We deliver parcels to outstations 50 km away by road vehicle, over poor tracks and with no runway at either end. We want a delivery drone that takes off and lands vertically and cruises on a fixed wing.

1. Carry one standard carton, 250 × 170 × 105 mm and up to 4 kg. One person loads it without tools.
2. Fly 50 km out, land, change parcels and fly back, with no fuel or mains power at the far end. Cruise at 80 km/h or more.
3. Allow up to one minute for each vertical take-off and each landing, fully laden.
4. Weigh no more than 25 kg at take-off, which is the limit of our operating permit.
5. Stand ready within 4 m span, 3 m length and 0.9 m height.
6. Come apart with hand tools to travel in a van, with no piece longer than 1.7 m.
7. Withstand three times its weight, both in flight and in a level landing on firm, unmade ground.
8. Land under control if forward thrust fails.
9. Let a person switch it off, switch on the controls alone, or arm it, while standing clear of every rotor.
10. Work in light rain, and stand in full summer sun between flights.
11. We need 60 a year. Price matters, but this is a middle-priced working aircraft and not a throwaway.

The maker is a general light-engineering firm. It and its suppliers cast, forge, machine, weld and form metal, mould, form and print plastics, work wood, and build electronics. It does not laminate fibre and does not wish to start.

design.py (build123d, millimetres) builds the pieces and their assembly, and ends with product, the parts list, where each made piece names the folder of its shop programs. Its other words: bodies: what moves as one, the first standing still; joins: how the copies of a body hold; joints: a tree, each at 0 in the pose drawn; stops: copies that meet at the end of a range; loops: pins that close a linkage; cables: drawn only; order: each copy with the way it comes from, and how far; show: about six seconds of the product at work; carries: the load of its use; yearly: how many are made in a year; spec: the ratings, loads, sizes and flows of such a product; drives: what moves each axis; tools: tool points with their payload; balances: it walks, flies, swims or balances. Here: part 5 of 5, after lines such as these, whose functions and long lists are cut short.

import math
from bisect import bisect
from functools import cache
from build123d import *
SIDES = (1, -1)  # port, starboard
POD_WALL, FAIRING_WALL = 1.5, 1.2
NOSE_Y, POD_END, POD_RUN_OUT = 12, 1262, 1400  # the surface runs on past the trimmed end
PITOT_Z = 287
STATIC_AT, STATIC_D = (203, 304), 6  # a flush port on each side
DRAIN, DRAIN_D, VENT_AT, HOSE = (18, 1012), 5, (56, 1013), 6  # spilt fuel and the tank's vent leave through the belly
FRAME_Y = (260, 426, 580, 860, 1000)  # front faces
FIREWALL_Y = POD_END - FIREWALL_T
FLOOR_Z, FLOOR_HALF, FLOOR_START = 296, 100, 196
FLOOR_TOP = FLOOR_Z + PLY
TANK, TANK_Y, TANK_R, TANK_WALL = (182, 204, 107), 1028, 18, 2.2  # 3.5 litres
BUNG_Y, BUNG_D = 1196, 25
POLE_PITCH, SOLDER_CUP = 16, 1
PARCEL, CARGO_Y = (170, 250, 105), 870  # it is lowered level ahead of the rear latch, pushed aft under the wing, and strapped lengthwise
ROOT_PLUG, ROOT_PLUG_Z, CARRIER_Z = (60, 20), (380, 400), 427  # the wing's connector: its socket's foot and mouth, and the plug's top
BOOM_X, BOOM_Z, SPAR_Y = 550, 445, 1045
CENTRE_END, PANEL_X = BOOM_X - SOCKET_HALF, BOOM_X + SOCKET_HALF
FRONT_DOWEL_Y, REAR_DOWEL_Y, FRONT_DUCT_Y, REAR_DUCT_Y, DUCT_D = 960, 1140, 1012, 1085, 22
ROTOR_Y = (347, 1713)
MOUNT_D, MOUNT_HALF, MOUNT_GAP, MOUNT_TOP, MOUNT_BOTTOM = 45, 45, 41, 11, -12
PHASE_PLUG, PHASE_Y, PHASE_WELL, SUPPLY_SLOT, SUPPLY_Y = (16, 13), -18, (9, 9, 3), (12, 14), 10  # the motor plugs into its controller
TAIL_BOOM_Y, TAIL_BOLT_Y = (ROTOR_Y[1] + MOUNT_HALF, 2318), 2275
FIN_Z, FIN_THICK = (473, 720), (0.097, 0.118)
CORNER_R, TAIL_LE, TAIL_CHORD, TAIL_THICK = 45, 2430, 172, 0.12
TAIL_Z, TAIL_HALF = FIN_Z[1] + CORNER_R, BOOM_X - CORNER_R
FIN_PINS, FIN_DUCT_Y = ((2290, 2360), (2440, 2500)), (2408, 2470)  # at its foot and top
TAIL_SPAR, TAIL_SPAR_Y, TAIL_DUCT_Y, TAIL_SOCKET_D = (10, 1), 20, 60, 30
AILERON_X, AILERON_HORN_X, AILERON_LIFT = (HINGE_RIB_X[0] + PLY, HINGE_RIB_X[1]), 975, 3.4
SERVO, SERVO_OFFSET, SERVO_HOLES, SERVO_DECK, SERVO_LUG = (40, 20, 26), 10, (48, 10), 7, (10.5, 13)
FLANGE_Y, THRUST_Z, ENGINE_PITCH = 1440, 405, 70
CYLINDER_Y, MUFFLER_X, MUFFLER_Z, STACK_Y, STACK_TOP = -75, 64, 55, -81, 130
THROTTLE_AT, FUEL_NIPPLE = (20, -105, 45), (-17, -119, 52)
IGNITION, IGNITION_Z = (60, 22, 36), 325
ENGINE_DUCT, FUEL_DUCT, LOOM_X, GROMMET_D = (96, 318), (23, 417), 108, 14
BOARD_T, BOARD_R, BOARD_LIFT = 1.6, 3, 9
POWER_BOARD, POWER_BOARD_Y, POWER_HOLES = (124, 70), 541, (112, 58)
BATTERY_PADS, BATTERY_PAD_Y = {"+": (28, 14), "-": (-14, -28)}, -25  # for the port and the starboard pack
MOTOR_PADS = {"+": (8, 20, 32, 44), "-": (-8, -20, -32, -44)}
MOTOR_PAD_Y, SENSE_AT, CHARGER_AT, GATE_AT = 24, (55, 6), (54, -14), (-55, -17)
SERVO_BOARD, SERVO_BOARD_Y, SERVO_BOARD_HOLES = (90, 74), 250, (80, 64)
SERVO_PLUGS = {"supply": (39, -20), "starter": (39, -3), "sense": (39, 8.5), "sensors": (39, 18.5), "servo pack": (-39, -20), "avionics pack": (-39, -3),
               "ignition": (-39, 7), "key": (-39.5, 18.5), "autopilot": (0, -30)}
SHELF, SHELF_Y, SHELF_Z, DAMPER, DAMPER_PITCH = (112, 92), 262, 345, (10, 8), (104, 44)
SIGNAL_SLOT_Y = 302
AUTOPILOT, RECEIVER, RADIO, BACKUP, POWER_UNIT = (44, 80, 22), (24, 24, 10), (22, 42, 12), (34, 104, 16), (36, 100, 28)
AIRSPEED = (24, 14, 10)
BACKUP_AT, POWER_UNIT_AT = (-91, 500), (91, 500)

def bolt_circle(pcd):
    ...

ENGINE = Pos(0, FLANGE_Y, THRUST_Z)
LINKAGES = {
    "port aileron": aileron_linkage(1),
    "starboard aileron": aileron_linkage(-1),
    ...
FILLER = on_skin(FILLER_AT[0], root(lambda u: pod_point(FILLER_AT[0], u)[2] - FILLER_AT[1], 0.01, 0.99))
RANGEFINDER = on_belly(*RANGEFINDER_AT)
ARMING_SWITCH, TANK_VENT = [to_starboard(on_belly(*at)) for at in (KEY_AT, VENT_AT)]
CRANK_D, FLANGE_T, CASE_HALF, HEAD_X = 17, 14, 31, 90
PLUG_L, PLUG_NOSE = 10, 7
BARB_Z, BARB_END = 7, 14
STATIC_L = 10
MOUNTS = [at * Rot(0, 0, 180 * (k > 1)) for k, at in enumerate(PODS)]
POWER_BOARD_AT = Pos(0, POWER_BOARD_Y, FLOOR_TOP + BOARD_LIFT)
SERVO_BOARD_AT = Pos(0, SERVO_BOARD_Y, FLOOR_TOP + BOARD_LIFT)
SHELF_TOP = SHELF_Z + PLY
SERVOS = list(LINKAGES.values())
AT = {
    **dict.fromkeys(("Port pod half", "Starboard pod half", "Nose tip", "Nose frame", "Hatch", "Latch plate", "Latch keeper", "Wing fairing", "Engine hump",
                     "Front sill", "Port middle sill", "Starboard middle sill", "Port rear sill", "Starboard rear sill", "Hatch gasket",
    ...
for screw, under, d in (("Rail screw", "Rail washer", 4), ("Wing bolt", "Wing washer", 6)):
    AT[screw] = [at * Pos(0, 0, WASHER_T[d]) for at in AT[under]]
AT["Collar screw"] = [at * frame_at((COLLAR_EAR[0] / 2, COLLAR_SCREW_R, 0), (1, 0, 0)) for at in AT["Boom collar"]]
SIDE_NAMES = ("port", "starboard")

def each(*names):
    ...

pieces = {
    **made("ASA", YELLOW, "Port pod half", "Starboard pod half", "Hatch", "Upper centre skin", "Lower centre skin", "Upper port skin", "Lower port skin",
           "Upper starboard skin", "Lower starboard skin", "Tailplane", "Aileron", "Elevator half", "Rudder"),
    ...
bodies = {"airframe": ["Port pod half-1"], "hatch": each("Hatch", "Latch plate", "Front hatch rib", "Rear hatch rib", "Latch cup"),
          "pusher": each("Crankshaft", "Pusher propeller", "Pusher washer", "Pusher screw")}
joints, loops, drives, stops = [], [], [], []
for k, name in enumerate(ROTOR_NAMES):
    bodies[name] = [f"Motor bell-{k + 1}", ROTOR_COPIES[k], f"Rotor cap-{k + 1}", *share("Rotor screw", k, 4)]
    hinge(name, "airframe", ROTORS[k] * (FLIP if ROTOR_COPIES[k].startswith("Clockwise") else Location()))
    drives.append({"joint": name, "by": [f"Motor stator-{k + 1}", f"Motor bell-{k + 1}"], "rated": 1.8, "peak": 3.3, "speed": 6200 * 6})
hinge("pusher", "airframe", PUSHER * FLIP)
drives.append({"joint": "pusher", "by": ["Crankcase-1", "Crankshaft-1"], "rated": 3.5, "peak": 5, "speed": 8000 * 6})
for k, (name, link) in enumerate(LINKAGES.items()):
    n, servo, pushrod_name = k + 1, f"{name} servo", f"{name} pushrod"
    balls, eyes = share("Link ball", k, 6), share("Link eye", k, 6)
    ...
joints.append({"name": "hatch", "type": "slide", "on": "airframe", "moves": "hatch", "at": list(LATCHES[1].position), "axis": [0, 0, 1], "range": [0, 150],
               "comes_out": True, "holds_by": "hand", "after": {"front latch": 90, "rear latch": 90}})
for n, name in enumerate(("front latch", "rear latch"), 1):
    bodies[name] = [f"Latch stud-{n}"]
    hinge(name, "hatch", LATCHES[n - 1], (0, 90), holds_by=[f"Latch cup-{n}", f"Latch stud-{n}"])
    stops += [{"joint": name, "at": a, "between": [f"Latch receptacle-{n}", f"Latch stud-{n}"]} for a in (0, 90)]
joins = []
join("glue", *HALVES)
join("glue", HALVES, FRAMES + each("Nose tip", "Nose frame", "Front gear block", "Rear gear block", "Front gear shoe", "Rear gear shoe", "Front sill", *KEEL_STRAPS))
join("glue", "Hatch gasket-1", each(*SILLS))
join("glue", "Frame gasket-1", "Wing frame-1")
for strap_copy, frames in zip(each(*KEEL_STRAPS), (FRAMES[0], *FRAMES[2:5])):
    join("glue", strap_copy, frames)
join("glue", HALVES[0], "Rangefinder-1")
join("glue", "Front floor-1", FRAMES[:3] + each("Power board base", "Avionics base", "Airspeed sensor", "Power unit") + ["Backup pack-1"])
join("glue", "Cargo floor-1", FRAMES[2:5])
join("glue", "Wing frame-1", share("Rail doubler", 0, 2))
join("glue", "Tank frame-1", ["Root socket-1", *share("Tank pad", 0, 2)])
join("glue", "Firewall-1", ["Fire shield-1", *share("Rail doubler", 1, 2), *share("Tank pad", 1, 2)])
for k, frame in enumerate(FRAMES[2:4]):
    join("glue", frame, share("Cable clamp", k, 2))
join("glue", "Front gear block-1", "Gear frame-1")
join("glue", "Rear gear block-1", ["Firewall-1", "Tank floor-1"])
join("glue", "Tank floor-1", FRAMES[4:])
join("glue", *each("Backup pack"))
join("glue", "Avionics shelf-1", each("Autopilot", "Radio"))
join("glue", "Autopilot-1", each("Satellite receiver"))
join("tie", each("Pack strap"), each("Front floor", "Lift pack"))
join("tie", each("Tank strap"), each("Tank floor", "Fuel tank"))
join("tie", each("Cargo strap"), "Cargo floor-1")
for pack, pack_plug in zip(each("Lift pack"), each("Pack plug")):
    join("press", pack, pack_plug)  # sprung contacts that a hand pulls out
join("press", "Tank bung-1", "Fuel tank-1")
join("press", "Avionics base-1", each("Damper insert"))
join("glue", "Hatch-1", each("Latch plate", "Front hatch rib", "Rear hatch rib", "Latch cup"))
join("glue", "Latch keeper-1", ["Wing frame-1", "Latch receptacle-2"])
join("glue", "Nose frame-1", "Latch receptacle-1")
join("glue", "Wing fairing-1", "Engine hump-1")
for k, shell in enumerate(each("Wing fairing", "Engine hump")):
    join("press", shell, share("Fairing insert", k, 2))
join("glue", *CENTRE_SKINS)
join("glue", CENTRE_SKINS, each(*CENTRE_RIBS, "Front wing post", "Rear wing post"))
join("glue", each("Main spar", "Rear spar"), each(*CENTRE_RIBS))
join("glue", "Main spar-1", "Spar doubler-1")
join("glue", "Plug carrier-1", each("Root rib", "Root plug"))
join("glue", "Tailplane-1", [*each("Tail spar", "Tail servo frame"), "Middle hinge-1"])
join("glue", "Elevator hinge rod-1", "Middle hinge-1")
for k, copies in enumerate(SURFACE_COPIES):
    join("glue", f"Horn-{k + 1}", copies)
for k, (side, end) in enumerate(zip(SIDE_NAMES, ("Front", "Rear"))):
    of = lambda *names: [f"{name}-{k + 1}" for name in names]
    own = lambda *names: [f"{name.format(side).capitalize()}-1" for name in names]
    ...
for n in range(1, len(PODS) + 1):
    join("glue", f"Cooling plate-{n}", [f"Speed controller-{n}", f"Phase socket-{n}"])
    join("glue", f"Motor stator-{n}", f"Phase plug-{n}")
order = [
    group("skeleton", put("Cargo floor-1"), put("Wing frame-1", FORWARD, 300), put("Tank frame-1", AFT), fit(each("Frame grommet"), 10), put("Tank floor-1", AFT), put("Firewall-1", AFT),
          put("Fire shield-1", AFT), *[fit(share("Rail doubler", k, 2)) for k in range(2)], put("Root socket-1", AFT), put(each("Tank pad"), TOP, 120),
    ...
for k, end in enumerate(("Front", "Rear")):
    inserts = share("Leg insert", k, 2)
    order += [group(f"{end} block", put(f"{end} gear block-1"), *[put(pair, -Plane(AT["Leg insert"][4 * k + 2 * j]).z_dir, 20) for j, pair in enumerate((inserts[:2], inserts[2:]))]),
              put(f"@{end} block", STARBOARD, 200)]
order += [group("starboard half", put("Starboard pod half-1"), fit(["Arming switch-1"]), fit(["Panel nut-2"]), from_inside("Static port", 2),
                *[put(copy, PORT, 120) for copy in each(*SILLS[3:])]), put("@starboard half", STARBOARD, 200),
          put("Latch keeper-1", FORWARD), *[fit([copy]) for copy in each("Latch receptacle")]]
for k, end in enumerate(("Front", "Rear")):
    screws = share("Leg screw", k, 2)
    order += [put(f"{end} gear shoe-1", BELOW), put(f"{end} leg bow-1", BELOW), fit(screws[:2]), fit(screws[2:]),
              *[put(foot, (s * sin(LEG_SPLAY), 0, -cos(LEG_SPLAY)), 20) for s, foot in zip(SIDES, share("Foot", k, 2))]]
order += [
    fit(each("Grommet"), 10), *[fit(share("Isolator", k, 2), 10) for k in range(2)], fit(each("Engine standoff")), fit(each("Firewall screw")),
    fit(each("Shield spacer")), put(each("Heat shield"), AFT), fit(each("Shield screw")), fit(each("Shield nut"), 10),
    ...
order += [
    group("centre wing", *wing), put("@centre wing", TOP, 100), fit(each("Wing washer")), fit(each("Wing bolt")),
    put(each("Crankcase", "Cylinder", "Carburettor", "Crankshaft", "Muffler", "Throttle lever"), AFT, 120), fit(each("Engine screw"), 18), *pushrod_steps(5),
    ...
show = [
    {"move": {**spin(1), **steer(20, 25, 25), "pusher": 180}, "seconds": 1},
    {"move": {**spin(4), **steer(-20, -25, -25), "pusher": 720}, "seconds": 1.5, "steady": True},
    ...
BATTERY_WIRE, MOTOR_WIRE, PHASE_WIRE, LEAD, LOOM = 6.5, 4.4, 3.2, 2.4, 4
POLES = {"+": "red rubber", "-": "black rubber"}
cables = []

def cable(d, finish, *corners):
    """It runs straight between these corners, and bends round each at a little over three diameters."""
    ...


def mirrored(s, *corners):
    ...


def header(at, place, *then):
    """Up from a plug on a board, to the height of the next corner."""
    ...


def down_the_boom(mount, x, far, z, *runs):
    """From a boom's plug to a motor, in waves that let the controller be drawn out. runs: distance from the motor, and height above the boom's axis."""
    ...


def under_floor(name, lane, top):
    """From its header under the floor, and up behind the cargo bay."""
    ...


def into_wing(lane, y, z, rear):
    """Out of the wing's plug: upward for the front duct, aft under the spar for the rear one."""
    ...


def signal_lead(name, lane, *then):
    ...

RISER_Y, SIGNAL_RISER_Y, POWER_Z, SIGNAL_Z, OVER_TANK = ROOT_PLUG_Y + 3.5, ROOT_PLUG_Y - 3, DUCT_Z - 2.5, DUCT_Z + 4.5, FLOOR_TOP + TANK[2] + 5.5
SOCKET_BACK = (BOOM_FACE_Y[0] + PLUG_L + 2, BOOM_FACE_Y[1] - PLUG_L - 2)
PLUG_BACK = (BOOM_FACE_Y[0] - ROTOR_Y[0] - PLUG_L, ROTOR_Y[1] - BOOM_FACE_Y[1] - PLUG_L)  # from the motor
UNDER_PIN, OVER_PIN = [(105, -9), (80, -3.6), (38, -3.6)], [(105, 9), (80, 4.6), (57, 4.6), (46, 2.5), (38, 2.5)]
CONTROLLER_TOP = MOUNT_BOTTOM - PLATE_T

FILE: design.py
for k, at in enumerate(AT["Pack plug"]):
    for pole, t in zip("+-", SIDES):
        cup, rise = at * Pos(t * POLE_PITCH / 2, 0, SOLDER_CUP), 45 if (k, pole) == (0, "-") else 36
        x, y, z = (POWER_BOARD_AT * Pos(BATTERY_PADS[pole][k], BATTERY_PAD_Y, BOARD_T)).position
        cable(BATTERY_WIRE, POLES[pole], cup, cup * Pos(0, 0, rise), (x, y, cup.position.Z + rise), (x, y, z))
for k, mount in enumerate(MOUNTS):
    s, rear = SIDES[k % 2], k > 1
    for pole, t in zip("+-", SIDES):
        x, lane, z = sorted(MOTOR_PADS[pole])[(3, 0, 2, 1)[k]], s * ((9.75 if rear else 21.25) + 2.75 * t), BOOM_Z - 2.4 * t
        y, dip = (REAR_DUCT_Y + 1 if rear else RISER_Y), POWER_Z - 3 + 3 * t
        cable(MOTOR_WIRE, POLES[pole], (x, POWER_BOARD_Y + MOTOR_PAD_Y, FLOOR_TOP + BOARD_LIFT), (x, POWER_BOARD_Y + MOTOR_PAD_Y, POWER_Z), (x, 600, POWER_Z), (x, 640, dip),
              (lane, 800, dip), (lane, 840, POWER_Z), (lane, RISER_Y, POWER_Z), (lane, RISER_Y, ROOT_PLUG_Z[0]))
        cable(MOTOR_WIRE, POLES[pole], *into_wing(lane, y, OVER_TANK, rear), (lane, y, z), (s * BOOM_X, y, z), (s * BOOM_X, SOCKET_BACK[rear], z))
        cable(MOTOR_WIRE, POLES[pole], *down_the_boom(mount, 2.4 * t, PLUG_BACK[rear], 9, *OVER_PIN, (SUPPLY_Y - 3, 2.5), (SUPPLY_Y - 3, CONTROLLER_TOP)))
    cable(LEAD, "orange rubber", *down_the_boom(mount, 0, PLUG_BACK[rear], -9, *UNDER_PIN, (SUPPLY_Y + 4, -3.6), (SUPPLY_Y + 4, CONTROLLER_TOP)))
    for (x, y), d, finish in zip(bolt_circle(4.8), (*[PHASE_WIRE] * 3, 2), (*["black rubber"] * 3, "grey rubber")):  # three phases, and the index sensor's lead
        for z, run in ((CONTROLLER_TOP, PHASE_WELL[2]), (MOUNT_TOP, -PHASE_WELL[1])):
            cable(d, finish, mount * Pos(x, PHASE_Y + y, z), mount * Pos(x, PHASE_Y + y, z + run))
    if not rear:
        signal_lead(f"{SIDE_NAMES[k]} front motor", s * 26, (s * (BOOM_X - 8), SIGNAL_RISER_Y, BOOM_Z), (s * (BOOM_X - 8), SOCKET_BACK[0], BOOM_Z))
for k, (s, side) in enumerate(zip(SIDES, SIDE_NAMES)):
    y, tail_leads = REAR_DUCT_Y - 5.5, [(f"{side} rudder", 1)] + [("elevator", -1)] * (s > 0)
    for (name, lane, lift) in [(f"{side} rear motor", 15.4, -3.9), (f"{side} rudder", 12.6, -1.3), (f"{side} aileron", 3.9, 1.3)] + [("elevator", 1.3, 3.9)] * (s > 0):
        z = BOOM_Z + lift
        ending = [(BOOM_X + 14, y, z), (PANEL_X - PLUG_L - 2, REAR_DUCT_Y, BOOM_Z)] if "aileron" in name else [(BOOM_X + 7, y, z), (BOOM_X + 7, SOCKET_BACK[1], z)]
        signal_lead(name, s * lane, *mirrored(s, *ending))
    case_at = LINKAGES[f"{side} aileron"].case
    cable(LEAD, "orange rubber", (s * (PANEL_X + PLUG_L), REAR_DUCT_Y, BOOM_Z), (s * (AILERON_X[0] + 10), REAR_DUCT_Y, BOOM_Z), case_at * Pos(-42, 0, -24), case_at * Pos(-30, 0, -24))
    for name, t in tail_leads:
        mount, x, case_at = MOUNTS[k + 2], s * BOOM_X + 1.4 * t, LINKAGES[name].case
        cable(LEAD, "orange rubber", *down_the_boom(mount, -2.6 * t, PLUG_BACK[1], -9, *UNDER_PIN), *[mount * Pos(-12.5 * t, u, -3.6) for u in (18, -18)],
              *[mount * Pos(-2.6 * t, -u, z) for u, z in (*UNDER_PIN[::-1], (TAIL_BOOM_Y[1] - PLUG_L - ROTOR_Y[1], -9))])
        foot = [(x, TAIL_BOOM_Y[1] + PLUG_L + 2, BOOM_Z), (x, FIN_DUCT_Y[0] - 9, BOOM_Z), (x, FIN_DUCT_Y[0] + 4.5, FIN_Z[0] + 15)]
        if t > 0:
            cable(LEAD, "orange rubber", *foot, *[case_at * Pos(u, 0, w) for u, w in ((25, -40), (-39, -40), (-39, -24), (-30, -24))])
        else:
            cable(LEAD, "orange rubber", *foot, (x, FIN_DUCT_Y[1] + 4, FIN_Z[1] + 16), (BOOM_X - 28, TAIL_LE + TAIL_DUCT_Y, TAIL_Z), (120, TAIL_LE + TAIL_DUCT_Y, TAIL_Z),
                  case_at * Pos(-SERVO_OFFSET, 0, -60), case_at * Pos(-SERVO_OFFSET, 0, -SERVO_DECK - SERVO[2]))
case_at, (duct_x, duct_z), loom_z = SERVOS[-1].case, FUEL_DUCT, ENGINE_DUCT[1]
cable(LEAD, "orange rubber", *under_floor("throttle", VENT_AT[0] - 2, OVER_TANK - 1), (VENT_AT[0] - 2, 1090, OVER_TANK - 1), (duct_x, 1140, OVER_TANK - 1), (duct_x, 1175, duct_z + 3.5),
      (duct_x, case_at.position.Y - 8, duct_z + 3.5), (duct_x - 8, case_at.position.Y - 5, 408), case_at * Pos(-42, 0, -24), case_at * Pos(-30, 0, -24))


def to_engine(s, dz):
    """Along the pod's side, and through the firewall."""
    return mirrored(s, (LOOM_X, FRAME_Y[2] - 6, loom_z + dz), (LOOM_X, 1040, loom_z + dz), (ENGINE_DUCT[0], 1230, loom_z + dz))


def beside_packs(plug_name, z, *then):
    x, y = SERVO_PLUGS[plug_name]
    s = math.copysign(1, x)
    return header(SERVO_BOARD_AT, (x, y), (s * 72, SERVO_BOARD_Y + y, z), *mirrored(s, *then))


unit_y = [POWER_UNIT_AT[1] + s * POWER_UNIT[1] / 2 for s in (-1, 1)]
cable(5, "black rubber", (LOOM_X - 4, unit_y[1], loom_z - 2), *to_engine(1, -2), (ENGINE_DUCT[0], 1323, loom_z - 2), (75, 1323, THRUST_Z), (30, 1323, THRUST_Z))
cable(3.2, "red rubber", *beside_packs("supply", 329, (72, 330, 329), (85, 410, 315), (85, unit_y[0], 315)))
cable(3.2, "red rubber", *header(POWER_BOARD_AT, CHARGER_AT, (82, POWER_BOARD_Y + CHARGER_AT[1], 340), (82, POWER_BOARD_Y + CHARGER_AT[1], FLOOR_TOP + POWER_UNIT[2])))
cable(LEAD, "grey rubber", *beside_packs("sense", 333, (72, POWER_BOARD_Y + SENSE_AT[1], 333))[:-1], *header(POWER_BOARD_AT, SENSE_AT, (72, POWER_BOARD_Y + SENSE_AT[1], 333))[::-1])
cable(LEAD, "grey rubber", *beside_packs("sensors", 337, (72, unit_y[0] - 20, 337), (LOOM_X + 2, unit_y[0] + 15, 337), (LOOM_X + 2, 555, 337)), *to_engine(1, 3), (ENGINE_DUCT[0], 1290, loom_z + 3), (26, FLANGE_Y + CYLINDER_Y, 355),
      (26, FLANGE_Y + CYLINDER_Y, THRUST_Z - 23))  # engine temperature
for k, (name, z) in enumerate((("servo pack", 329), ("avionics pack", 333))):
    low = FLOOR_TOP + BACKUP[2] * (k + 0.5)
    plug_at, *run = beside_packs(name, z, (72, 330, z), (90, 410, low), (90, BACKUP_AT[1] - BACKUP[1] / 2, low))
    cable(3.2, "red rubber", SERVO_BOARD_AT * Pos(*SERVO_PLUGS[name], BOARD_T) if k else plug_at, *run)  # the avionics pack's lead is soldered to the board
    cable(LEAD, "red rubber", (POWER_UNIT_AT[0] - POWER_UNIT[0] / 2, BACKUP_AT[1] - 2, low), (BACKUP_AT[0] + BACKUP[0] / 2, BACKUP_AT[1] - 2, low))  # its charger
cable(LEAD, "red rubber", *beside_packs("ignition", 337, (72, 490, 337), (LOOM_X, 555, 337)), *to_engine(-1, -2), (-ENGINE_DUCT[0], POD_END + 11, loom_z - 2), (-IGNITION[0] / 2, POD_END + 11, IGNITION_Z))
for at, place, t, x in ((SERVO_BOARD_AT, SERVO_PLUGS["key"], 1, -63), (POWER_BOARD_AT, GATE_AT, -1, -70)):  # from both boards to the key switch
    cable(LEAD, "red rubber", *header(at, place, (x, at.position.Y + place[1], 341)), (x, 235, 341), (x + 22, 185, 335), *[ARMING_SWITCH * Pos(0, 3 * t, z) for z in (-45, -20)])
for s in SIDES:
    cable(5, "black rubber", *mirrored(s, (20, POD_END + IGNITION[1], IGNITION_Z), (20, 1304, IGNITION_Z), (HEAD_X + 11, FLANGE_Y + CYLINDER_Y, 345), (HEAD_X + 11, FLANGE_Y + CYLINDER_Y, THRUST_Z - 20)))
    cable(2, "grey rubber", *mirrored(s, (35, SHELF_Y - RADIO[1] / 2, SHELF_TOP + 6), (35, SHELF_Y - 30, SHELF_TOP + 6), (AUTOPILOT[0] / 2, SHELF_Y - 30, SHELF_TOP + 6)))
    cable(2, "grey rubber", *[(x, SHELF_Y + s * 28, SHELF_TOP + z) for x, z in ((RECEIVER[0] / 2, 28), (30, 28), (30, 14), (AUTOPILOT[0] / 2, 14))])
cable(LEAD, "grey rubber", (0, 1380, THRUST_Z - 29), (0, 1380, 335), (0, POD_END + IGNITION[1], 335))  # Hall sensor
pilot_y, pilot_z = [SHELF_Y + s * AUTOPILOT[1] / 2 for s in (-1, 1)], SHELF_TOP + AUTOPILOT[2] / 2
cable(LEAD, "grey rubber", *beside_packs("starter", 341, (72, 400, 341), (82, unit_y[0] + 15, 341), (82, unit_y[0] + 15, FLOOR_TOP + POWER_UNIT[2])))
cable(LOOM, "grey rubber", *header(SERVO_BOARD_AT, SERVO_PLUGS["autopilot"], (0, 192, 331.5), (0, 192, pilot_z), (0, pilot_y[0], pilot_z)))
cable(2, "grey rubber", (9, FLOOR_START + 7, FLOOR_TOP + AIRSPEED[2]), (9, FLOOR_START + 7, pilot_z), (9, pilot_y[0], pilot_z))
cable(2, "grey rubber", RANGEFINDER * Pos(0, 0, -POD_WALL - 14), RANGEFINDER * Pos(0, 0, -33), (40, SIGNAL_SLOT_Y, 266), (40, SIGNAL_SLOT_Y, 322), (15, 312, 338), (15, 312, pilot_z), (15, pilot_y[1], pilot_z))
cable(5, "clear", (0, NOSE_Y + 16, PITOT_Z), (0, 130, PITOT_Z), (0, 175, FLOOR_TOP + 5), (0, FLOOR_START, FLOOR_TOP + 5))  # pitot hose
for s, at in zip(SIDES, AT["Static port"]):
    cable(5, "clear", *[at * Pos(0, 0, -STATIC_L - run) for run in (0, 12)], *mirrored(s, *[(x, STATIC_AT[0], STATIC_AT[1]) for x in (30, AIRSPEED[0] / 2)]))
barb_y, barb_z = BUNG_Y + BARB_END, FLOOR_TOP + TANK[2] + BARB_Z
cable(HOSE, "yellow rubber", *mirrored(-1, (0, barb_y, barb_z), (0, barb_y + 9, barb_z), (duct_x, FIREWALL_Y - 12, duct_z - 1.5), (duct_x, POD_END + 14, duct_z - 1.5)),
      ENGINE * Pos(FUEL_NIPPLE) * Pos(-2, -20, 0), ENGINE * Pos(FUEL_NIPPLE))  # feed
cable(HOSE, "yellow rubber", *mirrored(-1, (BARB_END, BUNG_Y, barb_z), (19, BUNG_Y, barb_z), (30, BUNG_Y, barb_z - 2.6), (VENT_AT[0], BUNG_Y, barb_z - 2.6), (*VENT_AT, barb_z - 2.6),
                                       (*VENT_AT, FLOOR_Z - 4)), *[TANK_VENT * Pos(0, 0, z) for z in (-10, 6)])  # vent
cable(HOSE, "yellow rubber", (BARB_END, BUNG_Y, barb_z), (19, BUNG_Y, barb_z), (30, BUNG_Y, barb_z - 3.3), (98, BUNG_Y, barb_z - 3.3), FILLER * Pos(70, 0, -20),
      FILLER * Pos(35, 0, -18), FILLER * Pos(9, 0, -18))  # filling line

product = {
    "name": "Hybrid VTOL fixed-wing delivery drone",
    "yearly": 60,
    "pieces": pieces,
    "bodies": bodies,
    "joins": joins,
    "joints": joints,
    "loops": loops,
    "stops": stops,
    "drives": drives,
    "tools": [{"on": "Cargo floor-1", "at": [0, CARGO_Y, FLOOR_TOP], "payload_kg": 4}],
    "balances": True,
    "cables": cables,
    "order": order,
    "show": show,
    "carries": [{"on": ["Cargo floor-1"], "newtons": 40}],
    "spec": {"grams": 18500, "volts": 44.4, "watts": 4900,
             "hot": {"Crankcase-1": 80, "Carburettor-1": 50, **dict.fromkeys(each("Cylinder"), 170), **dict.fromkeys(each("Muffler"), 260)}},
}
